Fire wardens in warehouses, battery stores and process plants need eyes and a hand in places where they shouldn't send a person first. They want a tracked robot with two front flippers, a six-axis arm with a gripper, two extinguishers and a lidar on a mast. It patrols by itself or by radio, opens a cabinet or moves a small object, and puts water on a small fire. It works on wet, gritty concrete, indoors and out, at 0 to 40 °C, and gets rain and hose spray. It isn't immersed. Anyone beside it must be able to stop it by hand.

A maker of special vehicles will build and sell it. It has a general machine, sheet metal, welding and printing shop. Its usual suppliers cast, forge, mould, extrude, cut gears, heat-treat, coat, and make cable sets and circuit boards.

It must take these bought items:
- two 3-litre water cylinders, 130 mm across and 346 mm long, at 12 bar, released by radio
- a lidar of 1 kg, 108 mm across and 108 mm high
- tools to ISO 9409-1-50-4-M6

| Need | Target or limit |
|---|---|
| Volume | 50 a year |
| Cost to build | at most €45,000 |
| Width, for doors | at most 900 mm |
| Length, parked, for lifts | at most 1,500 mm |
| Height, parked | at most 1,500 mm |
| Mass | at most 200 kg |
| Speed | at least 0.5 m/s |
| Ramp | 12° |
| Single step | 150 mm |
| Payload at the gripper | 5 kg |
| Arm reach, shoulder to wrist | at least 750 mm |
| Grip | 140 N a jaw |
| Lidar window above the floor | at least 1.1 m |
| Supply | 48 V, 2 h between charges |

**Design reasoning**

**1. What the ground asks**

I budget 155 kg but size the running gear for 180 kg, which weighs 1,766 N.

- Ramp of 12°: 1,766 × sin 12° = 367 N. At the wheels' 107 mm pitch radius that is 20 N m a track, before rolling drag.
- Turning on the spot is worse. With friction 0.7 and 742 mm between axles, the scrub is 0.7 × 1,766 × 0.742 / 4 = 229 N m. Tracks 535 mm apart need 429 N each, or 46 N m.
- Lifting the nose on the flipper tips, with the centre of mass midway: 1,766 × 371 / 1,179 × 0.437 = 243 N m.
- Balanced on an edge, one road wheel a track carries about 900 N.
- I count a drop off a kerb as 3 g on everything carried, with the arm parked. The mast, clamps and joints still need a sum for it.

**2. Two track motors that must turn a corner**

The hull is 440 mm wide, so that tracks of 75 mm and flippers of 55 mm fit outside it. The whole is 799 mm wide over the flippers' tension blocks.

Straight gearmotors on the rear axle lose. Only 160 mm remains between the gearbox's face and the centreline, and the 750 W servo alone is 165 mm long. I use right-angle planetary gearboxes of 56 to 1, with the motors lying along the hull. They are rated at 110 N m and bear 200 N m at peak. At 2,950 rpm the robot does 0.59 m/s.

Two NJ205 roller bearings carry each 25 mm drive shaft. Balanced on a step, the outer one may see 14 kN by estimate, about half its static rating. The drives slide 5 mm either way to tension the belts.

**3. One drive for both flippers**

A drive for each flipper would allow separate movement. But the gearbox and its torque limiter take 262 mm of the 430 mm inside the hull, so two don't fit abreast. One 400 W servo turns a common 35 mm shaft through 640 to 1 and a pair of module 3 gears.

The drive gives 300 N m, against 243 needed. That holds until the centre of mass lies 87 mm ahead of midway; its place must be worked out. The limiter slips at 400 N m, which is 385 N m at the flippers, below the gearbox's peak of 500. A hard landing therefore turns the flippers and spares the gearbox. An encoder on the shaft itself keeps their angle through a slip.

Either square end can take the whole 385 N m. Counted as a round bar of 27.8 mm, it sees 16T/πd³ = 91 MPa, of the 430 or so at which tempered 42CrMo4 yields in shear. Two GE35 spherical plain bearings suit the slow, heavy swing.

Laid flat, the flippers would make the robot about 1,565 mm long over the lidar's lead. Raised, with the arm parked, it is about 1,360 mm.

**4. Keeping the arm's moment out of the deck**

The shoulder's drive can put 204 N m into its foot. If a 4 mm deck carried this across the hull, with 80 mm of metal left beside the foot's bore, it would see 102,000 / 213 = 478 MPa and yield. A 15 mm bridge between ledges on the hull's walls sees 34 MPa.

**5. Six joints in three sizes**

One joint size throughout would mean fewer drawings. But the large reducer weighs 1.44 kg and the small one 0.46 kg. Three large ones in the wrist would add 2.9 kg far out, and about 26 N m at a shoulder that has none to spare. Six different joints would waste the cost target. So J1 and J2 are large, J3 is medium, and J4 to J6 are small, all with one layout.

Each has a frameless motor, a 100 to 1 strain wave reducer with its own crossed roller bearing, a spring brake and two encoder rings.

| Joint | Needed, N m | Reducer, average / peak | Motor × 100, before losses | Brake × 100 |
|---|---|---|---|---|
| J1, on the ramp | 30 | 140 / 204 | 185 | 320 |
| J2 | 142 | 140 / 204 | 185 | 320 |
| J3 | 66 | 64 / 107 | 100 | 130 |
| J4 | 18.5 | 27 / 37 | 50 | 62 |
| J5 | 16.4 | 27 / 37 | 50 | 62 |
| J6, load 100 mm off centre | 5 | 27 / 37 | 50 | 62 |

The needs of J2 to J5 are estimates with the arm stretched out level. Payload alone gives J2 5 × 9.81 × 1.14 = 56 N m.

The links are 468 and 407 mm long. The 96 mm upper tube sees about 17 MPa at its bored ends under 204 N m. Collars are bonded and pinned into the tubes, so a change of length needs no new pattern.

**6. A grip that outlives the power**

A 3 N m gearmotor turns an 18-tooth, module 1 pinion between two racks: 3 / 0.009 / 2 = 167 N a jaw, or about 140 N after friction. Its spring brake holds the load when the supply is cut. The jaws open 58 mm.

**7. Water, sight and energy**

The cylinders lie on either side of the electronics box, above the tracks. Their lines join in a manifold, which feeds a solenoid valve and a 3.5 mm nozzle. At 12 bar, with a flow coefficient of 0.6, that passes about 0.28 l/s, so a cylinder lasts some 11 s if its pressure holds.

The 55 mm mast clamps to the rear wall and puts the lidar's window at 1,221 to 1,287 mm, above the parked arm. No camera is in the model yet; the wardens' eyes need one.

The 48 V, 30 Ah battery holds 1,440 Wh, which allows 720 W for two hours. It stands low between the tracks.

**8. Leads that survive the turns**

- Two 48 V wires and a signal lead run from joint to joint through 10 mm cable tubes. Their life under twist is to be tested.
- The tool's lead has a slack loop inside the flange, and the gripper's lead loops outside it.
- Leads to the hull's front run along the walls, clear of the battery's way out.
- Any of three stop buttons opens two contactors in series, and also opens the release line of the arm's brakes, so that they close. One on the box's rear alone would leave the front without a stop, so two more stand on the front deck's corners. With its centre 35 mm from the mast's, the rear one's 40 mm head would lose 12 mm behind the mast. At 90 mm it clears the mast by 42 mm.
- Braided hoses join the cylinders to the valves.

**Making 50 a year**

- **Hull, decks and box:** 5052 sheet, laser cut, and bent or welded where needed. Holes near bends are made after bending.
- **Plates and bridge:** 6061, laser cut, then drilled or milled where a thread or seat needs it.
- **Joint housings and elbow:** A356 sand castings. With 300 housings a year in three sizes, patterns are affordable and die casting tools aren't. Their outer walls are at least 4 mm, with seats milled afterwards.
- **Joint caps:** printed PA12, which makes the slanted rims without tools.
- **Wheels, collars, flanges and hubs:** turned 6061. Belt rollers and flipper wheels are acetal.
- **Shafts:** 42CrMo4 in the chassis and C45 in the joints. The flippers' gears are case-hardened 16MnCr5.
- **Bought:** belts, motors, reducers, limiter, brakes, encoders, bearings, seals, battery, servo drives, controller, computer, lidar, valves and cylinders.

**Assembly and service**

1. Weld and coat the hull.
2. Fit the track drives, flipper drive and cross shaft.
3. Add castors, mast block, rollers, wheels, belts and covers, then the flippers.
4. Fit the electronics tray, arm bridge, end decks and box. The front deck gets its two stop buttons first.
5. Build the joints aside, join them from the base outward, and add the gripper.
6. Fit cylinders, valves and mast, then the battery and its hatch.

To change the battery, unplug the arm's cable, unscrew the hoses, lay two leads aside, and take off the hatch and two straps. That is slow, but normal charging is through a socket.

**Check against the brief**

| Target | Verdict |
|---|---|
| 50 a year | Met by processes without costly tools |
| €45,000 | Not costed, parts still to be priced; served by shared joints, sand castings, laser-cut plates and one flipper drive |
| Width 900 mm | Met, 799 mm |
| Length 1,500 mm | Met, about 1,360 mm parked |
| Height 1,500 mm | Met, 1,300 mm parked |
| Mass 200 kg | To be weighed; budget 155 kg, but a sum of the pieces comes to about 177 kg |
| 0.5 m/s | Met, 0.59 m/s |
| 12° ramp | Torque met, 20 N m a track and 46 to turn, of 110; grip on wet grit and the ramp's foot to be tested |
| 150 mm step | To be tested |
| 5 kg payload | To be tested; stretched out, J2 and J3 are 1 to 3% over their average rating, and J2's motor needs 77% efficiency from its reducer. A sum over the work cycle must show whether both need larger reducers, and J2 a stronger motor |
| Reach 750 mm | Met, 875 mm |
| Grip 140 N | To be tested; 167 N before friction allows a loss of 16% |
| Lidar 1.1 m | Met, 1,221 mm |
| 48 V, 2 h | Voltage met; duration to be tested |
| Cylinders, lidar, tool face | Met: 130 × 346 mm, 108 × 108 mm, four M6 on 50 mm |
| Rain and spray, 0 to 40 °C | To be tested; there are gaskets, but also floor drains, so I claim no sealing class, and the drains may need baffles. The joint boards may reach 93 °C, so their parts must be rated above that. At 0 °C the water can freeze, so it needs an antifreeze |
| Stop by hand | Met from ahead and behind by two stop buttons on the front deck and one on the box's rear, clear of the mast, but not from beside. The front ones are about 225 mm in from the robot's side. From directly beside, a raised flipper hides them: at their height it reaches about 70 mm behind their centres and 95 mm ahead, so a hand must go round it, near moving parts. Each side needs a button clear of the flippers' sweep. From ahead they are about 115 mm behind the tracks' front with the flippers up, and 495 mm behind the flippers' tips with them flat, which is still within an arm's length |

The tail castors hang 23 mm above the floor and touch when the nose rises about 7°. They stop a backward fall, but also take load off the rear of the tracks. If these then lose grip on a step or ramp, the castors' bracket must be raised. The flippers have about 0.5° of play either way at their squares, about 4 mm at the tips.

design.py (build123d, millimetres) builds the pieces and their assembly, and ends with product, the parts list, where each made piece names the folder of its shop programs. Part 1 of 5:

FILE: design.py
"""Tracked carrier with two front flippers, a six-axis arm, a gripper, two extinguishers and a lidar mast."""

import math
from collections import defaultdict
from functools import cache
from types import SimpleNamespace as Sizes

from build123d import *


# ---------------------------------------------------------------- standard parts
PITCH = {2.5: 0.45, 3: 0.5, 4: 0.7, 5: 0.8, 6: 1, 8: 1.25, 10: 1, 16: 1.5}  # M10 and M16 are fine
CLEAR = {2.5: 2.9, 3: 3.4, 4: 4.5, 5: 5.5, 6: 6.6, 8: 9}
CAP_HEAD = {2.5: (4.5, 2), 3: (5.5, 2.5), 4: (7, 3), 5: (8.5, 4), 6: (10, 5), 8: (13, 6)}  # ISO 4762: head, key
BUTTON_HEAD = {3: 5.7, 4: 7.6, 5: 9.5, 6: 10.5, 8: 14}  # ISO 7380
SUNK_HEAD = 2.24  # ISO 10642: head diameter per mm of thread
WASHERS = {6: (6.4, 12, 1.6), 8: (8.4, 16, 1.6)}  # ISO 7089
BEARINGS = {6002: (15, 32, 9), "NJ205": (25, 52, 15), 6803: (17, 26, 5), 6907: (35, 55, 10), 6909: (45, 68, 12), "GE35": (35, 55, 25)}
# Plain snap rings without lugs, for the grooves of DIN 471 (shaft 17) and DIN 472 (bore 26)
SHAFT_RING, BORE_RING = Sizes(groove=16.2, width=1.1, edge=19.5, t=1, gap=1.5), Sizes(groove=27.2, width=1.3, edge=23.6, t=1.2, gap=5.5)
PLAIN_RING = (43, 20)  # the spherical plain bearing GE35: where its rings meet, and the outer one's width
KEYS = {8: (2, 2, 1.2), 25: (8, 7, 4), 32: (10, 8, 5), 35: (10, 8, 5)}  # DIN 6885 by shaft: width, height, depth in the shaft
SLIP, BOND, LEAD_IN = 0.04, 0.1, 0.5  # play of a pilot, play of a bonded seat, chamfer
SPIGOT_PLAY, PRESS = 0.12, 0.03  # play of a link in its socket, grip of a pressed tube
SEAT_PRESS, SEAT_PLAY = 0.01, 0.02  # grip of a seat on a bearing (M7), play of one that the bearing slides into (H7)
PLAIN_PRESS = 0.05  # a spherical plain bearing's ring sits tighter in light alloy (P7)
SHAFT_PRESS, PLASTIC_PRESS = 0.01, 0.08  # grip of a shaft in a bearing (k5), and of an acetal seat on one
END_PLAY, SEAL_GRIP = 0.25, 0.3  # play behind a bearing, squeeze of a rubber rim or lip

# ---------------------------------------------------------------- tracks and flippers
BELT_PITCH, BELT_LAND, BELT_BACK, BELT_TOOTH, BELT_SLIT = 14, 1.4, 2.6, 5.5, 4  # HTD 14M; land and back from the pitch line
CLEAT_H, CLEAT_W, TRACK_CLEATS, FLIPPER_CLEATS = 7, 10, 48, 31
LINK_L, LINK_W, LINK_T = 6, 14, 0.7  # a link joins the two strips midway between the cleats
WHEEL_TEETH, TIP_TEETH, TRACK_TEETH, FLIPPER_TEETH = 48, 22, 154, 98
GROOVE_W, GROOVE_DEPTH, RIB_T, RIB_H = 9, 6.1, 3, 3
WHEEL_R, TIP_R = (teeth * BELT_PITCH / (2 * math.pi) for teeth in (WHEEL_TEETH, TIP_TEETH))
WHEELBASE = (TRACK_TEETH - WHEEL_TEETH) * BELT_PITCH / 2
AXLE_Z = WHEEL_R + BELT_BACK + CLEAT_H
REAR_X, FRONT_X = -WHEELBASE / 2, WHEELBASE / 2
FLIPPER_L = 437
for _ in range(4):  # the axle distance at which the belt is taut
    FLIPPER_TAPER = math.asin((WHEEL_R - TIP_R) / FLIPPER_L)
    FLIPPER_L = (FLIPPER_TEETH * BELT_PITCH - math.pi * (WHEEL_R + TIP_R) - 2 * FLIPPER_TAPER * (WHEEL_R - TIP_R)) / (2 * math.cos(FLIPPER_TAPER))
FLIPPER_UP = 87  # from the floor
TRACK_Y, TRACK_W = 230, 75
WHEEL_HOLE, WHEEL_PCD, WHEEL_WEB, WHEEL_POCKET = 42, 118, 15, 186
CAP_D, CAP_T = 52, 6
COVER_X, COVER_H, COVER_RELIEF, COVER_T, INNER_T = 256, 192, 138, 4, 8
ROAD_D, RETURN_D, ROAD_X, RETURN_X, ROLLER_W, ROLLER_SHOULDER = 98, 58, 119, 205, 69, 4
ROAD_HOLES = (18, 65, 6)  # lighten a road wheel: diameter, circle, count
INNER_WINDOWS, INNER_WINDOW_W = ((0, -38, 150), (-108, 38, 124), (108, 38, 124)), 70  # lighten the inner plate: middle and length
RUN_R = WHEEL_R - BELT_LAND - BELT_TOOTH  # the rollers run on the belt's teeth
ROLLERS = [(-RETURN_X, RUN_R - RETURN_D / 2), (RETURN_X, RUN_R - RETURN_D / 2), (0, RUN_R - ROAD_D / 2), (-ROAD_X, ROAD_D / 2 - RUN_R), (ROAD_X, ROAD_D / 2 - RUN_R)]
DRIVE_RECESS, TENSION_TRAVEL, DRAW_BOLT_Y = 10, 5, 202  # each track drive slides so far either way, to tension its belt
FLIPPER_Y, FLIPPER_W, PLATE_T, PLATE_GAP = 326.5, 55, 6, 2
TRACK_SPAN, FLIPPER_SPAN = ROLLER_W + 2 * ROLLER_SHOULDER, FLIPPER_W + 2 * PLATE_GAP
FLIPPER_ROLLER_W = FLIPPER_SPAN - 2 * ROLLER_SHOULDER
INNER_PLATE_Y, OUTER_PLATE_Y = FLIPPER_Y - PLATE_GAP - PLATE_T, FLIPPER_Y + FLIPPER_W + PLATE_GAP
FLIPPER_HOLE, FLIPPER_PCD, FLIPPER_WEB = 30, 150, 25.5
PLATE_ROOT, INNER_ROOT, PLATE_TIP, PLATE_END, PLATE_EAR, PLATE_SLOT = 58, 66, 26, 478, 14, (24, 58, 325)
FLIPPER_ROLLER_D, FLIPPER_ROLLER_AT = 42, (154, 283)
FLIPPER_ROLLERS = [(side * (RUN_R - FLIPPER_ROLLER_D / 2 - u * math.sin(FLIPPER_TAPER)) / math.cos(FLIPPER_TAPER), u) for u in FLIPPER_ROLLER_AT for side in (-1, 1)]
BLOCK, BLOCK_AT, BLOCK_SCREWS, TIP_END_D = (48, 14, 10), 468, 34, 12
BOSS_D, BOSS_PCD, SHAFT_CAP_D = 80, 62, 42

# ---------------------------------------------------------------- hull, decks and box
HULL_REAR, HULL_FRONT, HULL_Y, HULL_LOW, DECK_Z = -507, 417, 220, 62, 326
SIDE_T, TUB_T, TUB_R, DECK_T = 5, 4, 5, 4
INSIDE_Y, FLOOR_Z, RIM_Z = HULL_Y - SIDE_T, HULL_LOW + TUB_T, DECK_Z - DECK_T
RAIL_W, RAIL_H, LEDGE_W, BRIDGE_L, BRIDGE_T = 20, 12, 40, 180, 15
RAIL_GAP = 1  # at each end of a side or end rail, for the scatter of brake and saw; the weld closes it
GASKET_T, GASKET_GAP, SEAM_W, SEAM_RAIL_W = 3, 2, 16, 30  # decks and lid stop on the walls, and squeeze their gaskets by a third
RAIL_TOP = RIM_Z - GASKET_GAP
HATCH_TAB, DRAINS_X, DRAIN_D = (-45, 50, 12), (-470, 200), 8  # the tab is on the far edge
HATCH_REAR, HATCH_FRONT, DECK_GAP, DECK_TONGUE = -131, 100, 0.5, 90  # the middle deck, over the battery, lifts off
DECK_SCREWS_X, DECK_SCREWS_Y = (-484, -188, HATCH_REAR + 20, HATCH_FRONT - 14, HATCH_FRONT + 14, 400), (-100, 0, 100)
RIB_Y, RIB_FOOT, FLOOR_RAIL_L = 41, 72, 100
BOX_REAR, BOX_FRONT, BOX_Y, BOX_TOP, BOX_T, LID_T = -468, -133, 192, 546, 2, 3
BOX_X, FRAME_W, FRAME_T = (BOX_REAR + BOX_FRONT) / 2, 20, 6
CABLE_WAY = (-208, -17, 100, 176)  # opening in the deck under the box, for the leads and for a hand to the power board
PANEL_D, SENSOR_D = 22, 18
BUTTONS_Y, BUTTON_Z, REAR_SENSORS, FRONT_SENSORS = (140, 180), 278, (100, 215), (100, 260)
LAMP_Y, LAMP_Z, LAMP_D, STOP_AT, STOP_HEAD = 105, 495, 66, (-90, 420), (40, 46)  # the stop's head stands 8 beyond the lamps, and clear of the mast
FRONT_STOP = (372, 175)  # one on each side of the front deck, clear of the nozzle and of the rails below
FRONT_ANTENNA, REAR_ANTENNA = (100, 480), (60, 400)
BOX_SOCKET, SMALL_GLANDS, GROMMET_D = (100, 378), ((-70, 352), (145, 352)), 13
BOX_PLUG_OUT, BOX_PLUG_TAIL, BOX_PLUG_WAYS = 48, 45, (-4.5, 9.5)  # the angled plug's bend from the wall, its tail
BRACKET_END, BRACKET_Z, BRACKET_T, BRACKET_SCREWS = -600, 108, 5, ((-115, -60, 60, 115), 82)
BRACKET_R = 6.5
CASTOR_X, CASTOR_Y, CASTOR_HOLES, CASTOR_H, CASTOR_D, CASTOR_TRAIL = -558, 170, (60, 40), 80, 56, 10

# ---------------------------------------------------------------- chassis drives and supply, all
DRIVE_Y, DRIVE_HOUSING_D, DRIVE_PILOT, DRIVE_PCD, DRIVE_RATIO = 160, 100, 56, 84, 56
DRIVE_FLATS = 90  # across housing and gearbox flange: the flat stands 5.5 over the floor, clear of the hull's 4 mm fillet weld
ANGLE_HEAD, ANGLE_FACE, BEVEL_D = 92, 74, 44  # the gearbox's input axis from its face, the motor's face from the axle, and its bevel wheel
DRIVE_D, DRIVE_STUB, DRIVE_BEARING_END = 25, 52, INSIDE_Y - 1
SHAFT_D, SHAFT_MIDDLE, SHAFT_BEARING_Y, SHAFT_SQUARE, SQUARE_PILOT = 35, 40, 195, 28, 29
SQUARE_PLAY = 0.2  # of the shaft's milled squares in the broached bosses
SHAFT_HOUSING_D, SHAFT_FLANGE, SHAFT_BOLTS = 74, 110, (56, 76)
HUB_D, HUB_FLANGE, HUB_PCD = 64, 100, 84
HUB_END, DRIVE_SLEEVE, SHAFT_SLEEVE = FLIPPER_Y + FLIPPER_WEB, TRACK_Y + DRIVE_RECESS - DRIVE_BEARING_END, TRACK_Y - SHAFT_BEARING_Y - BEARINGS["GE35"][2]
HUB_SLEEVE = HUB_END - TRACK_Y - 2 * BEARINGS[6907][2]
# Case-hardened: 1090 MPa on the flanks at the rated torque and 1230 at the peak, of the 1470 that they bear
MODULE, GEAR_TEETH, DRIVE_PINION_TEETH, GEAR_W, GEAR_Y, MESH_ANGLE, FLIPPER_RATIO = 3, 25, 26, 40, 153, 160, 640
BACKLASH, PINION_BORE, PINION_BOSS, GEAR_BOSS = 0.2, 32, (52, 142, 196), (55, 141, SHAFT_BEARING_Y)  # off each tooth; bosses: diameter, from, to
GEAR_CENTRES = MODULE * (GEAR_TEETH + DRIVE_PINION_TEETH) / 2
PINION_X, PINION_Z = FRONT_X + GEAR_CENTRES * math.cos(math.radians(MESH_ANGLE)), AXLE_Z + GEAR_CENTRES * math.sin(math.radians(MESH_ANGLE))
DRIVE_PLATE_Y, DRIVE_PLATE_T, GEAR_ROOM, CASE_MOUTH, WELD_ROOM = 136, 15, 2, 50, 5
CASE_OUTLINE = [(41.5, -45.5), (41.5, 60), (-76, 100), (-141, 45), (-141, -10), (-75, -45.5)]  # of the gear case and its plate; this and their holes from the front axle
CASE_SCREWS, CASE_DOWELS, CASE_DOWEL = ((24, 52), (-52, -35), (-131, -4), (-74, 89)), ((-15, 60), (-100, -22)), (8, 20)
PLANET_D, PLANET_PILOT, PLANET_PCD, PLANET_NOSE = 110, 70, 92, 60
PLANET_HEAD, PLANET_AXIS, PLANET_FACE = 84, 150, 60  # the bevel stage's cube, its axis from the gearbox's face, and the motor's face from the output's axis
LIMITER_L, LIMITER_ROOM, LIMITER_SLIP = 70, 78, 400  # a landing slips its plates at so many N m, under the gearbox's peak of 500
FLIPPER_RING, FLIPPER_RING_Y = (56, 12), -144  # this encoder sits behind the limiter, so a slip doesn't lose the flippers' angle
HEAD_SHIM = (5, 10, 1)  # DIN 988, under each foot of its reading head: bore, outside, and the middle of a pack of 0 to 2 that sets the gap in each welded hull
TRACK_SERVO = Sizes(frame=80, length=165, pilot=70, pcd=90, m=6, shaft=19, nose=35)
FLIPPER_SERVO = Sizes(frame=60, length=145, pilot=50, pcd=70, m=5, shaft=14, nose=30)
BATTERY_X, BATTERY, BATTERY_PLAY, BATTERY_PLUG = -20, (160, 330, 205), 1, (30, 40, 16)
STRAP_X, STRAP_W, STRAP_T, STRAP_FOOT, FOAM, FOAM_SQUEEZED = 30, 30, 3, 28, (300, 6), 4
TRAY_X, TRAY, TRAY_T, TRAY_POSTS, TRAY_POST = -285, (340, 344), 4, (310, 320), 110
TRAY_Z = FLOOR_Z + TRAY_POST + TRAY_T
POWER_BOARD, POWER_HOLES, POWER_X = (90, 120), (80, 110), -235
POWER_PLUGS = {"sensor 1": (-38, -40), "sensor 2": (-38, -24), "button 1": (-38, -8), "button 2": (-38, 8), "CAN drives": (-38, 24), "CAN computer": (-38, 40),
               "sensor 3": (38, -42), "sensor 4": (38, -27), "coil 1": (38, -13), "48 V in": (37, 0), "coil 2": (38, 13), "valve": (38, 26), "stop": (38, 41),
               "lamp 1": (4, -52), "lamp 2": (18, -52), "to 12 V": (-24, 52), "12 V in": (-11, 52), "computer": (4, 52), "radio": (15, 52), "precharge": (28, 52),
               "stop drives": (-27, 19), "stop arm": (-27, 28), "stop front": (20, 33.5)}
UNITS = {"Servo drive": (130, 80, 36), "Branch fuse holder": (50, 40, 28), "Converter 12 V": (80, 70, 24), "Contactor": (40, 36, 52),
         "Fuse holder": (50, 30, 28), "Distribution block": (56, 44, 30), "Shunt regulator": (94, 41, 35), "Braking resistor": (165, 60, 30), "Flipper encoder head": (30, 20, 21),
         "Arm controller": (150, 200, 60), "Computer": (130, 100, 55), "Radio router": (90, 70, 28), "Button box": (44, 34, 56)}
TRAY_UNITS = [("Servo drive", -370, -100, 0), ("Servo drive", -370, 0, 0), ("Servo drive", -370, 100, 0), ("Branch fuse holder", -235, -125, 0), ("Converter 12 V", -235, 125, 0),
              ("Contactor", -150, -50, 90), ("Contactor", -150, 50, 90), ("Fuse holder", -155, 128, 90), ("Distribution block", -158, -128, 90)]
FLOOR_UNITS = [("Braking resistor", 125, 70, 90), ("Shunt regulator", 195, 90, 90), ("Flipper encoder head", FRONT_X, FLIPPER_RING_Y, 0)]  # the floor is the resistor's heat sink
BOX_UNITS = [("Arm controller", -352, -45, 0), ("Computer", -365, 115, 0), ("Radio router", -225, 115, 0)]
BUTTON_BOX = ("Button box", 185, 165, 0)

# ---------------------------------------------------------------- mast
MAST_D, MAST_WALL, SOCKET_D, SOCKET_NECK, SOCKET_TOP, SOCKET_DEPTH = 55, 2.5, 68, 56, 396, 70
MAST_X = HULL_REAR - SOCKET_D / 2
MAST_BLOCK_W, MAST_BLOCK_H, MAST_BLOCK_Z, MAST_CLAMP_Y, MAST_CLAMP_Z, MAST_BOLTS = 80, 92, 228, 33, (14, 46, 78), (48, 50)
MAST_CLAMP_SUNK, MAST_PEEP = 12, (5, 8)  # a hole in the clamp's side at each screw's head: diameter, and distance from the back
MAST_EAR, MAST_EAR_Y, MAST_PLAY, MAST_FLANGE_PCD = (116, 4), 51, 0.4, 84  # the glue fills the play, which takes the drawn tube's tolerance
MAST_CAP_Z, MAST_FLANGE, MAST_CAP_H, MAST_CAP_DEPTH, PEDESTAL_D, PEDESTAL_PCD, PEDESTAL_H = 1030, (100, 10), 72, 58, 42, 31, 90
MAST_L = MAST_CAP_Z + MAST_CAP_DEPTH - (SOCKET_TOP - SOCKET_DEPTH)
PEDESTAL_BORE = 22
LIDAR_D, LIDAR_BASE, LIDAR_WINDOW, LIDAR_LID, LIDAR_PCD, LIDAR_BOSS = 108, 29, 66, 13, 94, (4, 30, 22)
COUPLING, COUPLING_PLACE, COUPLING_LEAN = (22, 14, 44), (-70, -10, 4), 22  # it hangs in the leads' tied loops; all from the pedestal's foot
LIDAR_LOOP = [(-38, -16, 58), (-86, -44, -26), (-92, -30, -128), (-42, -26, -122), (-52, -22, -84), (-82, -16, -44)]
MAST_LOOP = [(-96, -6, -56), (-104, 4, -150), (-162, 8, -140), (-146, 10, -96), (-84, 14, -14)]
LOOP_PLUG, LOOP_TIE = (14, 36), (15, 9)  # diameter and length of the round plug and of the tie on that lead

# ---------------------------------------------------------------- extinguishers
BOTTLE_D, BOTTLE_L, BOTTLE_X, BOTTLE_Y, BOTTLE_Z = 130, 346, -526, 268, 446
CLAMPS_X, CLAMP_T, CLAMP_H, CLAMP_OUT, CLAMP_CORNER, CLAMP_SCREW_Z, SADDLE_SCREW_Z = (-453, -264), 18, 162, 73, 40, 73, 32
CLAMP_GAP, CLAMP_SEAT = 3, 18
VALVE_Z, VALVES_Y, OUTLET_Y, MANIFOLD_X, MANIFOLD = 352, (-152, -100), -118, 208, (32, 84, 40)
PORT_M, PORT_DEPTH, PASSAGE, VALVE_L, NECK_M = 16, 9, 8, 42, 24  # M16 x 1.5 ports and an M24 x 1.5 neck
HOSE_WAYS = {-1: [(-34, -268, 446), (-38, -268, 330), (-42, -150, 345)], 1: [(-38, 268, 446), (-38, 172, 446), (-76, 150, 336), (-64, -100, 338)]}
NOZZLE_BORE, NOZZLE_THROAT, NOZZLE_FLATS = 3.5, 14, 19  # empties a cylinder in about 11 seconds
SOLENOID_AT = 66  # from the manifold's outlet face to the coil's axis

# ---------------------------------------------------------------- arm
ARM_X, SHOULDER_Z = 164, 472
UPPER_ARM, FOREARM, ELBOW_OFFSET = 468, 407, 120
POSE = Sizes(j1=2, j2=-3.5, j3=92, j4=29, j5=-170, j6=15)  # J2 from upright, J3 from straight, J4 from square
SEAM = 0.5  # running gap between two links
# A joint's axis is z and its branch is +x. d: housing; nose: axis crossing to the output seam; branch: to the socket's mouth; top: to the cap's face.
LARGE = Sizes(name="Large", d=120, nose=66, branch=72, top=78, edge=7, spigot=108, socket=14, ring=16, ring_m=4, pillar_pcd=100, pillar=50)
MEDIUM = Sizes(name="Medium", d=106, nose=58, branch=69, top=70, edge=7, spigot=94, socket=14, ring=16, ring_m=4, pillar_pcd=86, pillar=45)
SMALL = Sizes(name="Small", d=82, nose=46, branch=52, top=58, edge=6, spigot=72, socket=12, ring=12, ring_m=3, pillar_pcd=64, pillar=30)
JOINT_SIZES = (LARGE, MEDIUM, SMALL)
# Short hollow strain wave units with their own crossed roller bearing; rated is the average torque that they bear, peak that of starting and stopping
LARGE.gear = Sizes(size=25, d=110, flange=8, pcd=101, body=90, depth=24, out=19, out_d=76, out_pcd=57, screws=8, m=4, out_m=5, hub=40, bore=25, rated=140, peak=204, grams=(950, 390, 100))
MEDIUM.gear = Sizes(size=20, d=90, flange=7, pcd=82, body=72, depth=21, out=17, out_d=62, out_pcd=46, screws=8, m=3, out_m=4, hub=33, bore=20, rated=64, peak=107, grams=(570, 230, 70))
SMALL.gear = Sizes(size=17, d=70, flange=6, pcd=62, body=54, depth=11, out=16, out_d=45, out_pcd=34, screws=6, m=3, out_m=3, hub=28, bore=17, rated=27, peak=37, grams=(270, 130, 60))  # of the flat series
# Frameless 48 V motors
LARGE.motor = Sizes(d=85, stack=17, ends=5, gap_d=63, bore=51, rim=2, torque=1.85, grams=(300, 200, 155))
MEDIUM.motor = Sizes(d=70, stack=14, ends=5, gap_d=51, bore=40, rim=1.5, torque=1.0, grams=(168, 125, 90))
SMALL.motor = Sizes(d=50, stack=14, ends=4, gap_d=35, bore=26, rim=1.5, torque=0.5, grams=(56, 41, 38))
# Spring brakes: through the reducer each holds about two to four times what weight and payload ask
LARGE.brake = Sizes(d=71, t=19, pcd=65, turn=45, torque=3.2, grams=(380, 30), screw=30)
MEDIUM.brake = Sizes(d=56, t=14, pcd=50, turn=60, torque=1.3, grams=(150, 18), screw=16)
SMALL.brake = Sizes(d=48, t=14, pcd=42, turn=60, torque=0.62, grams=(110, 12), screw=16)
GEAR_RATIO, INPUT_HUB, AIR_GAP, HUB_GAP = 100, 7, 0.6, 0.6
for size in JOINT_SIZES:
    size.seat_z = size.gear.out - size.nose
    size.hub_z = size.seat_z + size.gear.depth + INPUT_HUB
    size.stack_z = size.hub_z + 2
    size.throat = size.motor.d - 2 * size.motor.rim
    size.ring_z = size.socket / 2  # radial screws, from the socket's mouth
    size.slant = math.degrees(math.atan2(size.d / 2 + 2 - 14, size.d))  # the cap's seam falls from above the branch to 14
RIM_LOW, JOINT_WALL, CAP_WALL, TEE_BLEND = 14, 4, 2.5, 4
CAP_LIP, CAP_RIM, CAP_GASKET, CAP_REBATE = 1.2, 4, 2, 1.3  # the cap stands on its lip, and the rebate inside that squeezes the gasket by 35 %
BOSS_HEAD, BOSS_FOOT = (9, 4.7), 6  # a cap's boss is wide only round its screw's head, above the board's plugs
SHELF_Z, CARRIER_T, CARRIER_PILOT, LEAD_SLOT = 12, 5, 3, 11  # the bearing carrier's seat
ROTOR_BEARING_Z, CARRIER_HUB = SHELF_Z - CARRIER_PILOT, (32, 3)  # the hub under the bearing holds the groove of its retaining ring
SHAFT_GROOVE_Z, BORE_GROOVE_Z = ROTOR_BEARING_Z + BEARINGS[6803][2], ROTOR_BEARING_Z - BORE_RING.width
WRIST_HOLES = (9, 63, 28, (70, 90, 110, 160, 180, 200, 250, 270, 290))  # lighten the wrist's housings: diameter, circle, depth, angles
NECK_D, NECK_FLATS, ROTOR_BORE = 16, 15, 13
BRAKE_Z = SHELF_Z + CARRIER_T
BOARD_PCD, BOARD_D, BOARD_T = 63, 71, 1.6
# A dual absolute encoder kit: a ring on the rotor, a ring on the output inside it, and their own reading head
MOTOR_RING, OUTPUT_RING, RING_HUB, READ_HEAD = (46, 7), (32, 2), (19, 6), (50, 2, 7)  # diameter, height; the head's plate and its height over the bosses
ENCODER_GAP, RING_LIP, NECK_END = 0.5, 1, 3.5  # from the rings' faces to the head; each ring stops on its shaft's end by a lip
BOARD_RING = (76, 53, 5)  # the large brake covers the posts' places, so they stand on a ring on its back
for size in JOINT_SIZES:
    size.post_z, size.post = (BRAKE_Z + size.brake.t + BOARD_RING[2], 8) if size is LARGE else (BRAKE_Z, 22)
    size.head_z = size.post_z + size.post
    size.encoder_z, size.board_z = size.head_z - ENCODER_GAP, size.head_z + READ_HEAD[2]
BOARD_ANGLES, BOARD_HOLE, BOARD_FLAT = (90, 200, 270), 12, 26
# The mouths of the board's plugs. Each has a free lane for its mate and for the lead's bend
JOINT_PLUGS = {"bus in": (-18.5, 0), "bus out": (11, -13.5), "motor": (11, 13), "CAN in": (12.3, -1), "CAN out": (25.2, -1), "brake": (11, 28), "encoder": (-12, -24)}
PLUG_PINS, BUS_PITCH, MOTOR_PITCH, PLUG_AXIS, HEAD_SOCKET = 13.2, 5, 3.5, 2.6, (-12, -14)  # XT30 and MR30: from the mouth to the pins, their pitches, the axis over the board
GUIDE_D, GUIDE_BORE, GUIDE_END, GUIDE_SEAT = 12, 10, 11.6, 8  # cable tube, turned at both ends
UPPER_TUBE, FORE_TUBE, TUBE_WALL, TUBE_LAP = 96, 76, 2, 25
TUBE_SKIM, TUBE_PIN, BASE_DOWEL = 0.6, (4, 8), (6, 24)  # the tubes' ends are bored so much wider; pins clock the links and the base
SHOULDER_BAND, COLLAR_BAND = 32, 14
ELBOW_BRANCH, ELBOW_TOP, ELBOW_COVER, ELBOW_PCD, ELBOW_MOUTH, ELBOW_ROOF = 64, 47, 7, 88, 76, 12
ELBOW_NOSE = ELBOW_OFFSET - MEDIUM.nose - SEAM
BASE_FOOT, BASE_FOOT_T, BASE_PCD, BASE_BORE = 172, 12, 150, 100
PLUG_Z, PLUG_BLOCK, PLUG_FACE, PLUG_Y = 38, (46, 90), 72, 22.5  # the power plug is on the near side, the signal plug on the far one
PLUG_FLANGE, PLUG_HOLES, PLUG_BORE, PLUG_BARREL, PLUG_WAY, ARM_PLUG_L, SIGNAL_PLUG_L = 44, 34, 26, 12, 16, 84, 76
TOOL_LENGTH, TOOL_PORT_Z, TOOL_SOCKET = 42, 28, (10, 12, 3)  # the socket's thread, its length and its collar
TOOL_LOOP = [(0, 0, 15), (-4, -22, 15), (20, -14, 15), (20, 12, 15), (0, 17, 22), (-2, 0, TOOL_PORT_Z)]
ISO_D, ISO_PCD, ISO_RECESS, ISO_PIN = 63, 50, 31.5, 6  # ISO 9409-1-50-4-M6

# ---------------------------------------------------------------- gripper
GRIP_D, GRIP_BORE, GRIP_BODY, ADAPTER_T, GRIP_PORT_Z = 76, 68, 112, 14, 62
GRIP_SCREWS_AT = (72, 108, 252, 288)
HEAD_L, HEAD_W, HEAD_H, HEAD_SLOPE, HEAD_COVER = 98, 62, 42, 14, 4
HEAD_SCREWS, HEAD_PCD, HEAD_ROUND = (80, 52), 54, 12
GRIP_MOTOR_D, GRIP_MOTOR_L, GRIP_MOTOR_PCD, GRIP_MOTOR_ROOM, HEAD_FLOOR = 36, 106, 30, 44, 7
PINION_TEETH, PINION_HUB, RACK_L, RACK_H, RACK_BACK, RACK_GAPS = 18, 7, 64, 12, 20, range(-3, 12)
JAW_BACKLASH, RACK_PLAY, GRIP_KEY, PAD = 0.06, 0.15, (8, 9, 14), (3, 16, 28)
JAW_OPEN, POST_X, POST_L, POST_W = 36, 37.5, 16, 9  # from the middle to the centres of a finger and of its post
FINGER_L, FINGER_W, FINGER_T, FINGER_FOOT, FINGER_TIP = 40, 16, 8, 5, 6
JAW_STROKE = JAW_OPEN - FINGER_T / 2 - PAD[0]  # the pads meet


# ================================================================ features
UP = (Align.CENTER, Align.CENTER, Align.MIN)
DOWN = (Align.CENTER, Align.CENTER, Align.MAX)
FLIP = Rot(180, 0, 0)


class Round(float):
    """A corner's radius."""


def profile(*corners):
    """Half a section about z from corners (diameter, z); a third number chamfers that corner, and a Round rounds it."""
    points, rounds = [], []
    for before, corner, after in zip(corners[-1:] + corners, corners, corners[1:] + corners):
        here = Vector(corner[0] / 2, corner[1])
        if len(corner) == 2:
            points.append(here)
        elif isinstance(corner[2], Round):
            points.append(here)
            rounds.append((here, corner[2]))
        else:
            points += [here + (Vector(c[0] / 2, c[1]) - here).normalized() * corner[2] for c in (before, after)]
    with BuildSketch(Plane.XZ, mode=Mode.PRIVATE) as sketch:
        with BuildLine():
            Polyline(points, close=True)
        make_face()
        for here, radius in rounds:
            fillet(sketch.vertices().sort_by_distance(here)[0], radius)
    return sketch.sketch


def circle_of(pcd, count, z=0, start=0):
    return [Rot(0, 0, start + 360 * k / count) * Pos(pcd / 2, 0, z) for k in range(count)]


def radial(d, count, z, start=None):
    """Places round a cylinder, each with its z pointing outward."""
    return [p * Rot(0, 90, 0) for p in circle_of(d, count, z, 180 / count if start is None else start)]


def grid(dx, dy, z=0):
    return [Pos(i * dx / 2, j * dy / 2, z) for i in (-1, 1) for j in (-1, 1)]


def on(frame, places):
    return [frame * p for p in places]


HOLE_TABLE = []  # each hole as it is drawn, for the drilling lists


def plunge(places, d, depth, above=0):
    with Locations(*[p * Pos(0, 0, above) for p in places]):
        Cylinder(d / 2, depth + above, align=DOWN, mode=Mode.SUBTRACT)


def bore(places, d, depth, above=0, **more):
    plunge(places, d, depth, above)
    HOLE_TABLE.extend(Sizes(**{"place": p * Pos(0, 0, above), "d": d, "depth": depth + above, "tap": 0, "sink": 0, "flat": False, **more}) for p in places)


def counterbore(places, d, depth, above=0):
    bore(places, d, depth, above, flat=True)


def tapped(places, m, depth, through=False, under=3):
    """Threads; a blind one has so many pitches of tap drill under it."""
    plunge(places, m, depth)
    bore(places, round(m - PITCH[m] + 0.01, 1), depth + (0 if through else under * PITCH[m]), tap=m, thread=depth)


def drilled(places, m, depth, head=0):
    bore(places, CLEAR[m], depth)
    if head:
        counterbore(places, CAP_HEAD[m][0] + 1, head)


def countersunk(places, m, depth, above=0):
    mouth = SUNK_HEAD * m + 2 * above
    bore(places, CLEAR[m], depth, above, sink=mouth)
    with Locations(*[p * Pos(0, 0, above) for p in places]):
        Cone(m / 2, mouth / 2, (mouth - m) / 2, align=DOWN, mode=Mode.SUBTRACT)


def hexagon(flats, z, height, mode=Mode.ADD, plane=Plane.XY):
    with BuildSketch(plane.offset(z), mode=Mode.PRIVATE) as sketch:
        RegularPolygon(flats / 2, 6, major_radius=False)
    extrude(sketch.sketch, amount=height, mode=mode)


def gear_outline(module, teeth, backlash):
    """Involute teeth at 20 degrees, the first centred on +x."""
    pitch_r = module * teeth / 2
    base_r, tip_r, root_r = pitch_r * math.cos(math.radians(20)), pitch_r + module, pitch_r - 1.25 * module
    involute = lambda r: math.tan(a := math.acos(min(base_r / r, 1))) - a
    half = lambda r: (math.pi * module / 2 - backlash) / (2 * pitch_r) + involute(pitch_r) - involute(r)
    polar = lambda r, a: (r * math.cos(a), r * math.sin(a))
    radii = [base_r + (tip_r - base_r) * f for f in (0, 0.15, 0.4, 0.7, 1)]
    step = 2 * math.pi / teeth
    with BuildSketch(mode=Mode.PRIVATE) as sketch:
        with BuildLine():
            for a in (k * step for k in range(teeth)):
                for side in (-1, 1):
                    Line(polar(root_r, a + side * half(base_r)), polar(base_r, a + side * half(base_r)))
                    Spline([polar(r, a + side * half(r)) for r in radii])
                ThreePointArc(polar(tip_r, a - half(tip_r)), polar(tip_r, a), polar(tip_r, a + half(tip_r)))
                ThreePointArc(polar(root_r, a + half(base_r)), polar(root_r, a + step / 2), polar(root_r, a + step - half(base_r)))
        make_face()
    return sketch.sketch


# ================================================================ standard parts
def make_cap_screw(m, length):
    head, key = CAP_HEAD[m]
    with BuildPart() as screw:
        revolve(profile((0, -length), (m, -length, m / 10), (m, 0), (head, 0), (head, m, m / 12), (0, m)), Axis.Z)
        hexagon(key, m / 2, m, Mode.SUBTRACT)
    return screw.part


def make_button_screw(m, length):
    head = BUTTON_HEAD[m]
    with BuildPart() as screw:
        revolve(profile((0, -length), (m, -length, m / 10), (m, 0), (head, 0), (head, 0.1 * m), (0.8 * head, 0.38 * m), (0.8 * m, 0.55 * m), (0, 0.55 * m)), Axis.Z)
        hexagon(0.62 * m, 0.15 * m, m, Mode.SUBTRACT)
    return screw.part


def make_sunk_screw(m, length):
    with BuildPart() as screw:
        revolve(profile((0, -length), (m, -length, m / 10), (m, -(SUNK_HEAD - 1) * m / 2), (SUNK_HEAD * m, 0), (0, 0)), Axis.Z)
        hexagon(0.62 * m, -0.44 * m, m, Mode.SUBTRACT)
    return screw.part


def make_set_screw(m, length):
    with BuildPart() as screw:
        revolve(profile((0, -length), (m, -length, m / 8), (m, 0), (0, 0)), Axis.Z)
        hexagon(m / 2, -0.4 * length, m, Mode.SUBTRACT)
    return screw.part


def make_ring(inside, outside, height):
    """A washer or a plain bearing ring."""
    with BuildPart() as ring:
        Cylinder(outside / 2, height, align=UP)
        Hole(inside / 2)
    return ring.part


def make_dowel(d, length):
    with BuildPart() as pin:
        revolve(profile((0, 0), (d, 0, LEAD_IN), (d, length, LEAD_IN), (0, length)), Axis.Z)
    return pin.part


def make_nut(m, flats, height):
    with BuildPart() as nut:
        hexagon(flats, 0, height)
        corners, bevel = 1.16 * flats, min(0.064 * flats, height / 5)
        revolve(profile((0, 0), (flats, 0), (corners, bevel), (corners, height - bevel), (flats, height), (0, height)), Axis.Z, mode=Mode.INTERSECT)
        Hole(m / 2)
    return nut.part


def make_lock_nut(m, flats, height):
    with BuildPart() as nut:
        add(make_nut(m, flats, height))
        revolve(profile((0, height), (flats - 0.6, height), (flats - 0.6, height + 0.3 * m, 0.7), (0, height + 0.3 * m)), Axis.Z)
        Hole(m / 2)
    return nut.part


def make_standoff(m, length, stud):
    with BuildPart() as post:
        hexagon(m + 2.5, 0, length)
        Cylinder(m / 2, stud, align=DOWN)
        bore([Pos(0, 0, length)], m, min(2.7 * m, length - 1))
    return post.part


def make_inner_ring(number):
    d, outside, width = BEARINGS[number]
    return make_ring(d, d + 0.32 * (outside - d), width)


def make_outer_ring(number):
    """With the balls and the shields, or with the rollers and their cage"""
    d, outside, width = BEARINGS[number]
    shield, land = d + 0.32 * (outside - d) + 0.1, outside - 0.3 * (outside - d)
    with BuildPart() as ring:
        revolve(profile((shield, 0.3), (land, 0.3), (land, 0), (outside, 0), (outside, width), (land, width), (land, width - 0.3), (shield, width - 0.3)), Axis.Z)
    return ring.part


def make_retaining_ring(ring):
    inside, outside = sorted((ring.groove, ring.edge))
    with BuildPart() as clip:
        Cylinder(outside / 2, ring.t, align=UP)
        Hole(inside / 2)
        Box(outside, ring.gap, ring.t, align=(Align.MIN, Align.CENTER, Align.MIN), mode=Mode.SUBTRACT)
    return clip.part


def make_plain_inner_ring():
    """The spherical faces of both rings are drawn as cylinders."""
    d, _, width = BEARINGS["GE35"]
    return make_ring(d, PLAIN_RING[0], width)


def make_plain_outer_ring():
    (_, outside, span), (inside, width) = BEARINGS["GE35"], PLAIN_RING
    with BuildPart() as ring:
        with Locations((0, 0, span / 2)):
            Cylinder(outside / 2, width)
        Hole(inside / 2 + 0.05)
    return ring.part


def make_lip_seal(d, outside, width):
    """As sold: its lip is narrower than the shaft, and its rim wider than the seat."""
    lip, rim = d - 2 * SEAL_GRIP, outside + SEAL_GRIP
    with BuildPart() as seal:
        revolve(profile((lip, 0), (d + 2, 0), (d + 2, width - 2), (outside - 3, width - 2), (outside - 3, 0), (rim, 0), (rim, width), (d + 1, width), (lip, 2)), Axis.Z)
    return seal.part


def make_key(width, height, length):
    """DIN 6885 A, lying along z with its foot on x = 0."""
    with BuildPart() as key:
        with BuildSketch(Plane.YZ):
            SlotOverall(length, width, rotation=90)
        extrude(amount=height)
    return key.part


# ================================================================ arm: joint modules
ALONG_X = Rot(0, 90, 0)


def rim_plane(size):
    """Its origin lies on the joint's axis."""
    return Plane(Pos(0, 0, RIM_LOW + size.d / 2 * math.tan(math.radians(size.slant))) * Rot(0, -size.slant, 0))


def tee(d, low, high, branch_d, branch):
    """A barrel about z and its branch along x, blended into each other."""
    with BuildPart(mode=Mode.PRIVATE) as body:
        with Locations((0, 0, low)):
            Cylinder(d / 2, high - low, align=UP, rotation=(0, 0, 180))
        with Locations(ALONG_X):
            Cylinder(branch_d / 2, branch, align=UP)
        fillet(body.edges().filter_by(GeomType.BSPLINE), TEE_BLEND)
    return body.part


def ring_screws(size, mouth, way=-1):
    """The radial screws of a socket or spigot about z whose mouth lies at z = mouth; their heads sit just under the skin."""
    return radial(size.d - 0.6, size.ring, mouth + way * size.ring_z)


def ring_threads(size, z):
    tapped(radial(size.spigot - SPIGOT_PLAY, size.ring, z), size.ring_m, 2 * size.ring_m)


def ring_holes(places, size, blend=0):
    """blend: the height of a blend that the countersink cuts through on its way."""
    above = 0.4
    countersunk(places, size.ring_m, (size.d - size.spigot) / 2 + 1, above)
    if blend:
        plunge(places, SUNK_HEAD * size.ring_m + 2 * above, -above, blend)


def socket(size, mouth, room, floor):
    """The hollow of a socket about z that opens upward at z = mouth, with a room under its shoulder."""
    shoulder = mouth - size.socket
    return profile((0, floor), (room, floor), (room, shoulder), (size.spigot, shoulder), (size.spigot, mouth - LEAD_IN), (size.spigot + 2 * LEAD_IN, mouth), (0, mouth))


def reducer_screws(size, z):
    return circle_of(size.gear.pcd, size.gear.screws, z, 180 / size.gear.screws)


def pillars(size, z):
    return circle_of(size.pillar_pcd, 4, z, 45)


def make_joint_housing(size):
    gear, motor, body = size.gear, size.motor, tee(size.d, -size.nose, size.top, size.d - 0.2, size.branch)
    stack_end = size.stack_z + motor.stack
    with BuildPart() as housing:
        add(body)
        split(bisect_by=rim_plane(size), keep=Keep.BOTTOM)
        revolve(profile((0, -size.nose), (gear.d + 0.2 + 2 * LEAD_IN, -size.nose), (gear.d + 0.2, LEAD_IN - size.nose), (gear.d + 0.2, size.seat_z),
                        (gear.body, size.seat_z), (gear.body, size.seat_z + gear.depth + 1), (motor.d + 0.05, size.seat_z + gear.depth + 1), (motor.d + 0.05, stack_end),
                        (size.throat, stack_end), (size.throat, SHELF_Z), (size.d - 2 * JOINT_WALL, SHELF_Z), (size.d - 2 * JOINT_WALL, size.top), (0, size.top)),
                Axis.Z, mode=Mode.SUBTRACT)  # seats of reducer, stator and carrier
        revolve(ALONG_X * socket(size, size.branch, 2 * (-size.seat_z - 3), gear.body / 2 + JOINT_WALL), Axis.X, mode=Mode.SUBTRACT)  # opens the cable's window
        ring_holes(on(ALONG_X, ring_screws(size, size.branch)), size, TEE_BLEND)
        tapped([p * FLIP for p in reducer_screws(size, size.seat_z)], gear.m, 2 * gear.m + 2)
        tapped(pillars(size, SHELF_Z), 3, 7)
        if size is SMALL:
            d, pcd, depth, angles = WRIST_HOLES
            bore([Rot(0, 0, a) * Pos(pcd / 2, 0, SHELF_Z) for a in angles], d, depth)
    return housing.part


def cap_room(size, wall, keep, height):
    """The hollow inside a wall, above or below a plane so far over the rim."""
    with BuildPart(mode=Mode.PRIVATE) as room:
        revolve(profile((0, 0), (size.d - 2 * wall, 0), (size.d - 2 * wall, size.top - CAP_WALL, size.edge / 2), (0, size.top - CAP_WALL)), Axis.Z)
        split(bisect_by=rim_plane(size).offset(height), keep=keep)
    return room.part


def make_joint_cap(size):
    rooms = [cap_room(size, *room) for room in ((CAP_WALL, Keep.TOP, CAP_RIM), (JOINT_WALL, Keep.BOTTOM, CAP_RIM + 1), (CAP_LIP, Keep.BOTTOM, CAP_REBATE))]
    boss, (head_d, head_h) = size.top - BRAKE_Z - size.pillar, BOSS_HEAD
    with BuildPart() as cap:
        Cylinder(size.d / 2, size.top, align=UP)
        fillet(cap.edges().sort_by(Axis.Z)[-1], size.edge)
        split(bisect_by=rim_plane(size), keep=Keep.TOP)
        for room in rooms:
            add(room, mode=Mode.SUBTRACT)
        with Locations(*pillars(size, size.top - 2)):
            Cylinder(head_d / 2, head_h - 2, align=DOWN)
            Cylinder(BOSS_FOOT / 2, boss - 2, align=DOWN)
        drilled(pillars(size, size.top), 3, boss, head=3.5)
    return cap.part


def make_cap_gasket(size):
    """As thick as it is sold; it is stuck into the cap's rebate."""
    lean = math.cos(math.radians(size.slant))
    with BuildPart() as gasket:
        with BuildSketch():
            for r, mode in ((size.d / 2 - CAP_LIP - 0.3, Mode.ADD), (size.d / 2 - JOINT_WALL, Mode.SUBTRACT)):
                Ellipse(r / lean, r, mode=mode)
        extrude(amount=CAP_GASKET)
    return gasket.part


def make_output_flange(size):
    """Seats on the reducer's output at z = 0, and plugs into the next link. Outside the seal's land its rim stands a running gap off the housing's nose."""
    gear, t, d = size.gear, size.socket + SEAM, size.spigot - SPIGOT_PLAY
    seat, lip = GUIDE_END - PRESS, 6 - RING_LIP
    with BuildPart() as flange:
        revolve(profile((seat, -2, 0.3), (gear.bore + 6 - SLIP, -2, LEAD_IN), (gear.bore + 6 - SLIP, 0), (gear.d - 5, 0), (gear.d - 4, SEAM), (d, SEAM, LEAD_IN), (d, t, LEAD_IN),
                        (d - 25, t, LEAD_IN), (d - 25, 6), (GUIDE_BORE, 6, 0.8), (GUIDE_BORE, lip), (seat, lip)), Axis.Z)
        drilled(circle_of(gear.out_pcd, gear.screws, 6), gear.out_m, 6)
        ring_threads(size, SEAM + size.ring_z)
    return flange.part


def ring_groove(ring, seat, z):
    with BuildPart(mode=Mode.PRIVATE) as groove:
        revolve(profile((ring.groove, z), (seat, z), (seat, z + ring.width), (ring.groove, z + ring.width)), Axis.Z)
    return groove.part


ROTOR_GROOVE, CARRIER_GROOVE = (SHAFT_RING, BEARINGS[6803][0] + SHAFT_PRESS, SHAFT_GROOVE_Z), (BORE_RING, BEARINGS[6803][1] - SEAT_PRESS, BORE_GROOVE_Z)


def make_rotor_shaft(size):
    """The bearing's inner ring lies between its shoulder and a retaining ring, which take the wave generator's thrust either way."""
    gear, motor = size.gear, size.motor
    nose, drum, drum_end = gear.bore - SLIP, motor.bore - 0.03, size.stack_z + motor.stack
    seat, seat_end, end, groove = ROTOR_GROOVE[1], BRAKE_Z - 0.2, size.encoder_z - NECK_END, ring_groove(*ROTOR_GROOVE)
    with BuildPart() as shaft:
        revolve(profile((ROTOR_BORE, size.hub_z - 16), (nose, size.hub_z - 16, LEAD_IN), (nose, size.hub_z), (motor.bore + 3, size.hub_z), (motor.bore + 3, size.stack_z),
                        (drum, size.stack_z), (drum, drum_end, LEAD_IN), (19.5, drum_end), (19.5, ROTOR_BEARING_Z), (seat, ROTOR_BEARING_Z), (seat, seat_end, 0.3),
                        (NECK_D - SLIP, seat_end), (NECK_D - SLIP, end, 0.3), (ROTOR_BORE, end)), Axis.Z)
        add(groove, mode=Mode.SUBTRACT)
        with Locations(*circle_of(gear.bore - 1, 2, size.hub_z - INPUT_HUB / 2)):  # flats for the set screws
            Box(2, 12, 5, align=(Align.MIN, Align.CENTER, Align.CENTER), mode=Mode.SUBTRACT)
        with Locations(*circle_of(NECK_FLATS - SLIP, 2, BRAKE_Z)):  # the brake's disc floats on these flats
            Box(2, 12, end - BRAKE_Z, align=(Align.MIN, Align.CENTER, Align.MIN), mode=Mode.SUBTRACT)
    return shaft.part


def board_posts(z):
    return [Rot(0, 0, a) * Pos(BOARD_PCD / 2, 0, z) for a in BOARD_ANGLES]


def brake_screws(size, z):
    return circle_of(size.brake.pcd, 3, z, size.brake.turn)


def make_board_ring():
    outside, inside, t = BOARD_RING
    with BuildPart() as ring:  # open where the motor's leads rise
        with BuildSketch():
            Circle(outside / 2)
            Circle(inside / 2, mode=Mode.SUBTRACT)
            Rectangle(outside, 24, align=(Align.MIN, Align.CENTER), mode=Mode.SUBTRACT)
        extrude(amount=t)
        drilled(brake_screws(LARGE, t), 3, t)
        tapped(board_posts(t), 3, t, through=True)
    return ring.part


def make_bearing_carrier(size):
    """The bearing's outer ring lies between its lip and a retaining ring, so it stays when the warm seat lets go."""
    d, low, seat, width = size.pillar_pcd + 8, ROTOR_BEARING_Z, CARRIER_GROOVE[1], BEARINGS[6803][2]
    (hub, deep), groove = CARRIER_HUB, ring_groove(*CARRIER_GROOVE)
    with BuildPart() as carrier:
        revolve(profile((seat, low - deep, 0.3), (hub, low - deep, LEAD_IN), (hub, low), (size.throat - SLIP, low, LEAD_IN), (size.throat - SLIP, SHELF_Z), (d, SHELF_Z), (d, BRAKE_Z, LEAD_IN),
                        (seat - 2.5, BRAKE_Z), (seat - 2.5, low + width), (seat, low + width)), Axis.Z)
        add(groove, mode=Mode.SUBTRACT)
        drilled(pillars(size, BRAKE_Z), 3, CARRIER_T)
        tapped(brake_screws(size, BRAKE_Z) + ([] if size is LARGE else board_posts(BRAKE_Z)), 3, BRAKE_Z - low, through=True)
        with BuildSketch(Plane.XY.offset(low)):  # way of the motor's leads and of the bus
            with Locations((d / 2, 0)):
                SlotCenterToCenter(d - size.throat + 2, LEAD_SLOT)
        extrude(amount=BRAKE_Z - low, mode=Mode.SUBTRACT)
    return carrier.part


def guide_length(size):
    return 6 - RING_LIP + size.nose + size.encoder_z + RING_HUB[1] - RING_LIP

def make_cable_guide(size):
    """Pressed into the output flange against a lip; its far end carries the output's ring, which runs in the reading head's bush."""
    end = guide_length(size)
    with BuildPart() as tube:
        revolve(profile((GUIDE_BORE, 0), (GUIDE_END, 0, 0.3), (GUIDE_END, GUIDE_SEAT), (GUIDE_D, GUIDE_SEAT + 1), (GUIDE_D, end - GUIDE_SEAT - 1), (GUIDE_END, end - GUIDE_SEAT),
                        (GUIDE_END, end, 0.3), (GUIDE_BORE, end)), Axis.Z)
    return tube.part


def plug_pins(name, pitch, count):
    x, y = JOINT_PLUGS[name]
    return [Pos(x - PLUG_PINS, y + (k - (count - 1) / 2) * pitch, BOARD_T) for k in range(count)]


def make_joint_board():
    with BuildPart() as board:
        with BuildSketch():
            Circle(BOARD_D / 2)
            with Locations((BOARD_FLAT, 0)):
                Rectangle(BOARD_D, BOARD_D, align=(Align.MIN, Align.CENTER), mode=Mode.SUBTRACT)
            with Locations(*pillars(SMALL, 0)):
                Circle(5, mode=Mode.SUBTRACT)
            Circle(BOARD_HOLE / 2, mode=Mode.SUBTRACT)
        extrude(amount=BOARD_T)
        bore(board_posts(BOARD_T), 3.2, BOARD_T)
        bore(plug_pins("bus in", BUS_PITCH, 2) + plug_pins("bus out", BUS_PITCH, 2) + plug_pins("motor", MOTOR_PITCH, 3), 1.9, BOARD_T)
    return board.part


def make_reducer_case(size):
    gear = size.gear
    with BuildPart() as case:
        revolve(profile((gear.bore + 4.1, size.seat_z + gear.depth), (gear.body - SLIP, size.seat_z + gear.depth, 0.8), (gear.body - SLIP, size.seat_z), (gear.d, size.seat_z),
                        (gear.d, size.seat_z - gear.flange), (gear.body, size.seat_z - gear.flange), (gear.body, 1 - size.nose, 0.8), (gear.out_d + 0.1, 1 - size.nose),
                        (gear.out_d + 0.1, size.seat_z - 2), (gear.bore + 4.1, size.seat_z - 2)), Axis.Z)
        drilled(reducer_screws(size, size.seat_z), gear.m, gear.flange)
    return case.part


def make_reducer_output(size):
    gear = size.gear
    with BuildPart() as output:
        revolve(profile((gear.bore + 6, -size.nose), (gear.out_d, -size.nose, LEAD_IN), (gear.out_d, size.seat_z - 2.1), (gear.bore + 4.1, size.seat_z - 2.1),
                        (gear.bore + 4.1, 3 - size.nose), (gear.bore + 6, 3 - size.nose)), Axis.Z)
        bore(on(FLIP, circle_of(gear.out_pcd, gear.screws, size.nose)), gear.out_m, 12)
    return output.part


def make_wave_generator(size):
    gear, start, hub_start = size.gear, 2 + HUB_GAP - size.nose, size.hub_z - INPUT_HUB + HUB_GAP
    with BuildPart() as wave:
        revolve(profile((gear.bore, start), (gear.bore + 4, start), (gear.bore + 4, hub_start), (gear.hub, hub_start), (gear.hub, size.hub_z), (gear.bore, size.hub_z)), Axis.Z)
        bore(radial(gear.hub, 2, size.hub_z - INPUT_HUB / 2, 0), 4, (gear.hub - gear.bore) / 2 + 1)
    return wave.part


def make_stator(size):
    return make_ring(size.motor.gap_d, size.motor.d, size.motor.stack)


def make_windings(size):
    """The potted end turns, and the slots' copper that joins them."""
    motor = size.motor
    with BuildPart() as windings:
        revolve(profile((motor.gap_d - 0.4, -motor.ends), (size.throat - 2, -motor.ends, 1.5), (size.throat - 2, 0), (motor.gap_d, 0), (motor.gap_d, motor.stack), (size.throat - 2, motor.stack),
                        (size.throat - 2, motor.stack + motor.ends, 1.5), (motor.gap_d - 0.4, motor.stack + motor.ends)), Axis.Z)
    return windings.part


def make_rotor(size):
    return make_ring(size.motor.bore, size.motor.gap_d - 2 * AIR_GAP, size.motor.stack)


def make_brake_body(size):
    d, t, room = size.brake.d, size.brake.t, size.brake.pcd - 8
    with BuildPart() as body:
        revolve(profile((room, 0), (d, 0), (d, t, LEAD_IN), (21.1, t), (21.1, 3.6), (room, 3.6)), Axis.Z)
        drilled(brake_screws(size, t), 3, t, head=0 if size is LARGE else 3)
    return body.part


def make_brake_disc(size):
    d, hub = size.brake.pcd - 9.5, size.encoder_z - MOTOR_RING[1] - BRAKE_Z - 0.5
    with BuildPart() as disc:  # free to slide half a millimetre either way, between the flats' ends and the encoder's ring
        revolve(profile((0, 0.5), (d, 0.5), (d, 3.5), (21, 3.5), (21, hub), (0, hub)), Axis.Z)
        with BuildSketch():
            Circle(NECK_D / 2)
            Rectangle(NECK_FLATS, NECK_D + 2, mode=Mode.INTERSECT)
        extrude(amount=hub, mode=Mode.SUBTRACT)
    return disc.part


MOTOR_RING_SCREW, OUTPUT_RING_SCREW = radial(NECK_FLATS - SLIP + 12, 1, 2 - MOTOR_RING[1]), radial(GUIDE_END + 6, 1, 2.5)


def make_motor_encoder_ring():
    """Its face is z = 0; its track lies round the output's ring."""
    (d, height), room, floor = MOTOR_RING, OUTPUT_RING[0] + 2, RING_LIP - NECK_END
    with BuildPart() as ring:
        revolve(profile((NECK_D, -height), (d, -height), (d, 0), (room, 0), (room, floor), (ROTOR_BORE, floor), (ROTOR_BORE, -NECK_END), (NECK_D, -NECK_END)), Axis.Z)
        bore(MOTOR_RING_SCREW, 3, 6, above=10)
    return ring.part


def make_output_encoder_ring():
    (d, t), (hub, height), seat = OUTPUT_RING, RING_HUB, GUIDE_END + SEAT_PLAY
    with BuildPart() as ring:
        revolve(profile((seat, -t), (d, -t), (d, 0), (hub, 0), (hub, height, 0.3), (GUIDE_BORE, height, 0.3), (GUIDE_BORE, height - RING_LIP), (seat, height - RING_LIP)), Axis.Z)
        bore(OUTPUT_RING_SCREW, 3, 3.3, above=1)
    return ring.part


def make_encoder_head():
    """Stands on the board's posts, and spaces the board from them."""
    (d, t, height), hub = READ_HEAD, RING_HUB[0]
    with BuildPart() as head:
        with BuildSketch():
            Circle(d / 2)
            with Locations(*board_posts(0)):
                SlotCenterToCenter(1, 7)
                Rectangle(10, 6, align=(Align.MAX, Align.CENTER))
        extrude(amount=t)
        with Locations(*board_posts(0)):
            Cylinder(3, height, align=UP)
        Cylinder(hub / 2 + 2, RING_HUB[1] - ENCODER_GAP, align=UP)
        with Locations((*HEAD_SOCKET, t)):
            Box(8, 4, 3, align=(Align.CENTER, Align.MIN, Align.MIN))
        bore([Pos(0, 0, height)], hub + SLIP, height)
        drilled(board_posts(height), 3, height)
    return head.part


def make_seam_seal(size):
    d, lip = size.gear.d + 0.2 + SEAL_GRIP, size.gear.d - 10
    with BuildPart() as seal:  # as sold: its lip stands proud, and the output flange presses it back
        revolve(profile((d, 1), (d, 4.5), (lip, 4.5), (lip, -SEAL_GRIP), (lip + 2, -SEAL_GRIP), (lip + 2, 1)), Axis.Z)
    return seal.part


# ================================================================ arm: links
BASE_H = SHOULDER_Z - LARGE.nose - SEAM - DECK_Z
PLUG_AT = Pos(-PLUG_FACE, 0, PLUG_Z) * Rot(0, -90, 0)
ARM_SOCKETS = [Pos(0, -PLUG_Y, 0), Pos(0, PLUG_Y, 0)]
SOCKET_SCREWS = [at * p for at in ARM_SOCKETS for p in grid(PLUG_HOLES, PLUG_HOLES)]  # the inner four go on into the base, and hold the block too
INNER_SCREWS, OUTER_SCREWS = ([p for p in SOCKET_SCREWS if (abs(p.position.Y) < PLUG_Y) == inner] for inner in (True, False))
BASE_DOWELS = circle_of(BASE_PCD, 2, 0, 90)


def make_arm_base():
    with BuildPart() as base:
        revolve(profile((BASE_BORE, 0), (BASE_FOOT, 0), (BASE_FOOT, BASE_FOOT_T, 1), (LARGE.d, BASE_FOOT_T), (LARGE.d, BASE_H), (LARGE.spigot, BASE_H, LEAD_IN),
                        (LARGE.spigot, BASE_H - LARGE.socket), (BASE_BORE, BASE_H - LARGE.socket)), Axis.Z)
        drilled(circle_of(BASE_PCD, 4, BASE_FOOT_T, 45), 8, BASE_FOOT_T)
        bore([p * FLIP for p in BASE_DOWELS], BASE_DOWEL[0] + SEAT_PLAY, 8.5, ream=True)
        ring_holes(ring_screws(LARGE, BASE_H), LARGE)
        wall = PLUG_AT * Pos(0, 0, LARGE.d / 2 - PLUG_FACE)
        bore(on(wall, ARM_SOCKETS), PLUG_WAY, 22)
        tapped(on(wall, INNER_SCREWS), 4, 12, through=True)
    return base.part


def make_plug_block():
    """Its face is z = 0; its back is hollowed to the base."""
    with BuildPart() as block:
        Box(*PLUG_BLOCK, 30, align=DOWN)
        with Locations((0, 0, -PLUG_FACE)):
            Cylinder(LARGE.d / 2, PLUG_BLOCK[0], rotation=(0, 90, 0), mode=Mode.SUBTRACT)
        bore(ARM_SOCKETS, PLUG_WAY, 22)
        drilled(INNER_SCREWS, 4, 14)
        tapped(OUTER_SCREWS, 4, 12)
    return block.part


def make_arm_socket():
    with BuildPart() as body:
        Box(PLUG_FLANGE, PLUG_FLANGE, 3, align=UP)
        fillet(body.edges().filter_by(Axis.Z), 4)
        Cylinder(15, PLUG_BARREL, align=UP)
        bore([Pos(0, 0, PLUG_BARREL)], PLUG_BORE, PLUG_BARREL - 2)
        bore([Pos(0, 0, 2)], 12, 2)
        drilled(grid(PLUG_HOLES, PLUG_HOLES, 3), 4, 3)
    return body.part


def make_arm_plug():
    with BuildPart() as plug:
        revolve(profile((0, 2), (PLUG_BORE, 2), (PLUG_BORE, PLUG_BARREL), (37, PLUG_BARREL, 1), (37, 34, 1), (33, 34), (33, 44), (24, 72), (26, 72), (26, ARM_PLUG_L, 1), (0, ARM_PLUG_L)), Axis.Z)
        with Locations(*[Pos(s * 9, 0, ARM_PLUG_L - 6) * Rot(90, 0, 0) for s in (-1, 1)]):  # the screws of its cable clamp
            Cylinder(2.8, 26)
    return plug.part


def make_signal_plug():
    with BuildPart() as plug:
        revolve(profile((0, 2), (PLUG_BORE, 2), (PLUG_BORE, PLUG_BARREL), (33, PLUG_BARREL, 1), (33, 34, Round(4)), (22, 44), (20, 56), (17, 56), (17, SIGNAL_PLUG_L, Round(3)), (0, SIGNAL_PLUG_L)), Axis.Z)
        hexagon(20, SIGNAL_PLUG_L - 15, 9)
    return plug.part


def tube_seat(d):
    return d - 2 * TUBE_WALL + TUBE_SKIM


def tube_pin(d, z):
    return Pos(d / 2, 0, z) * ALONG_X


def make_collar(size, tube, band):
    """Plugs into a housing's branch below z = 0; the arm's tube is bonded on above the band. The pin's hole is drilled in the jig of the threads."""
    d, lap = size.spigot - SPIGOT_PLAY, tube_seat(tube) - BOND
    inside, outside, blend = min(d - 24, lap - 6), size.d + 2, Round(round(0.3 * band))
    with BuildPart() as collar:
        revolve(profile((inside, 0.2 - size.socket), (d, 0.2 - size.socket, LEAD_IN), (d, 0), (outside, 0, 1), (outside, 0.55 * band, blend), (tube + 2, 0.8 * band, blend), (tube + 2, band),
                        (lap, band), (lap, band + TUBE_LAP, LEAD_IN), (lap - 6, band + TUBE_LAP), (lap - 6, 2), (inside, 1)), Axis.Z)
        ring_threads(size, -size.ring_z)
        bore([tube_pin(lap, band + TUBE_LAP / 2)], TUBE_PIN[0], 4, ream=True)
    return collar.part


UPPER_LENGTH = UPPER_ARM - LARGE.branch - MEDIUM.branch - SHOULDER_BAND - COLLAR_BAND
FORE_LENGTH = FOREARM - ELBOW_BRANCH - SMALL.branch - 2 * COLLAR_BAND
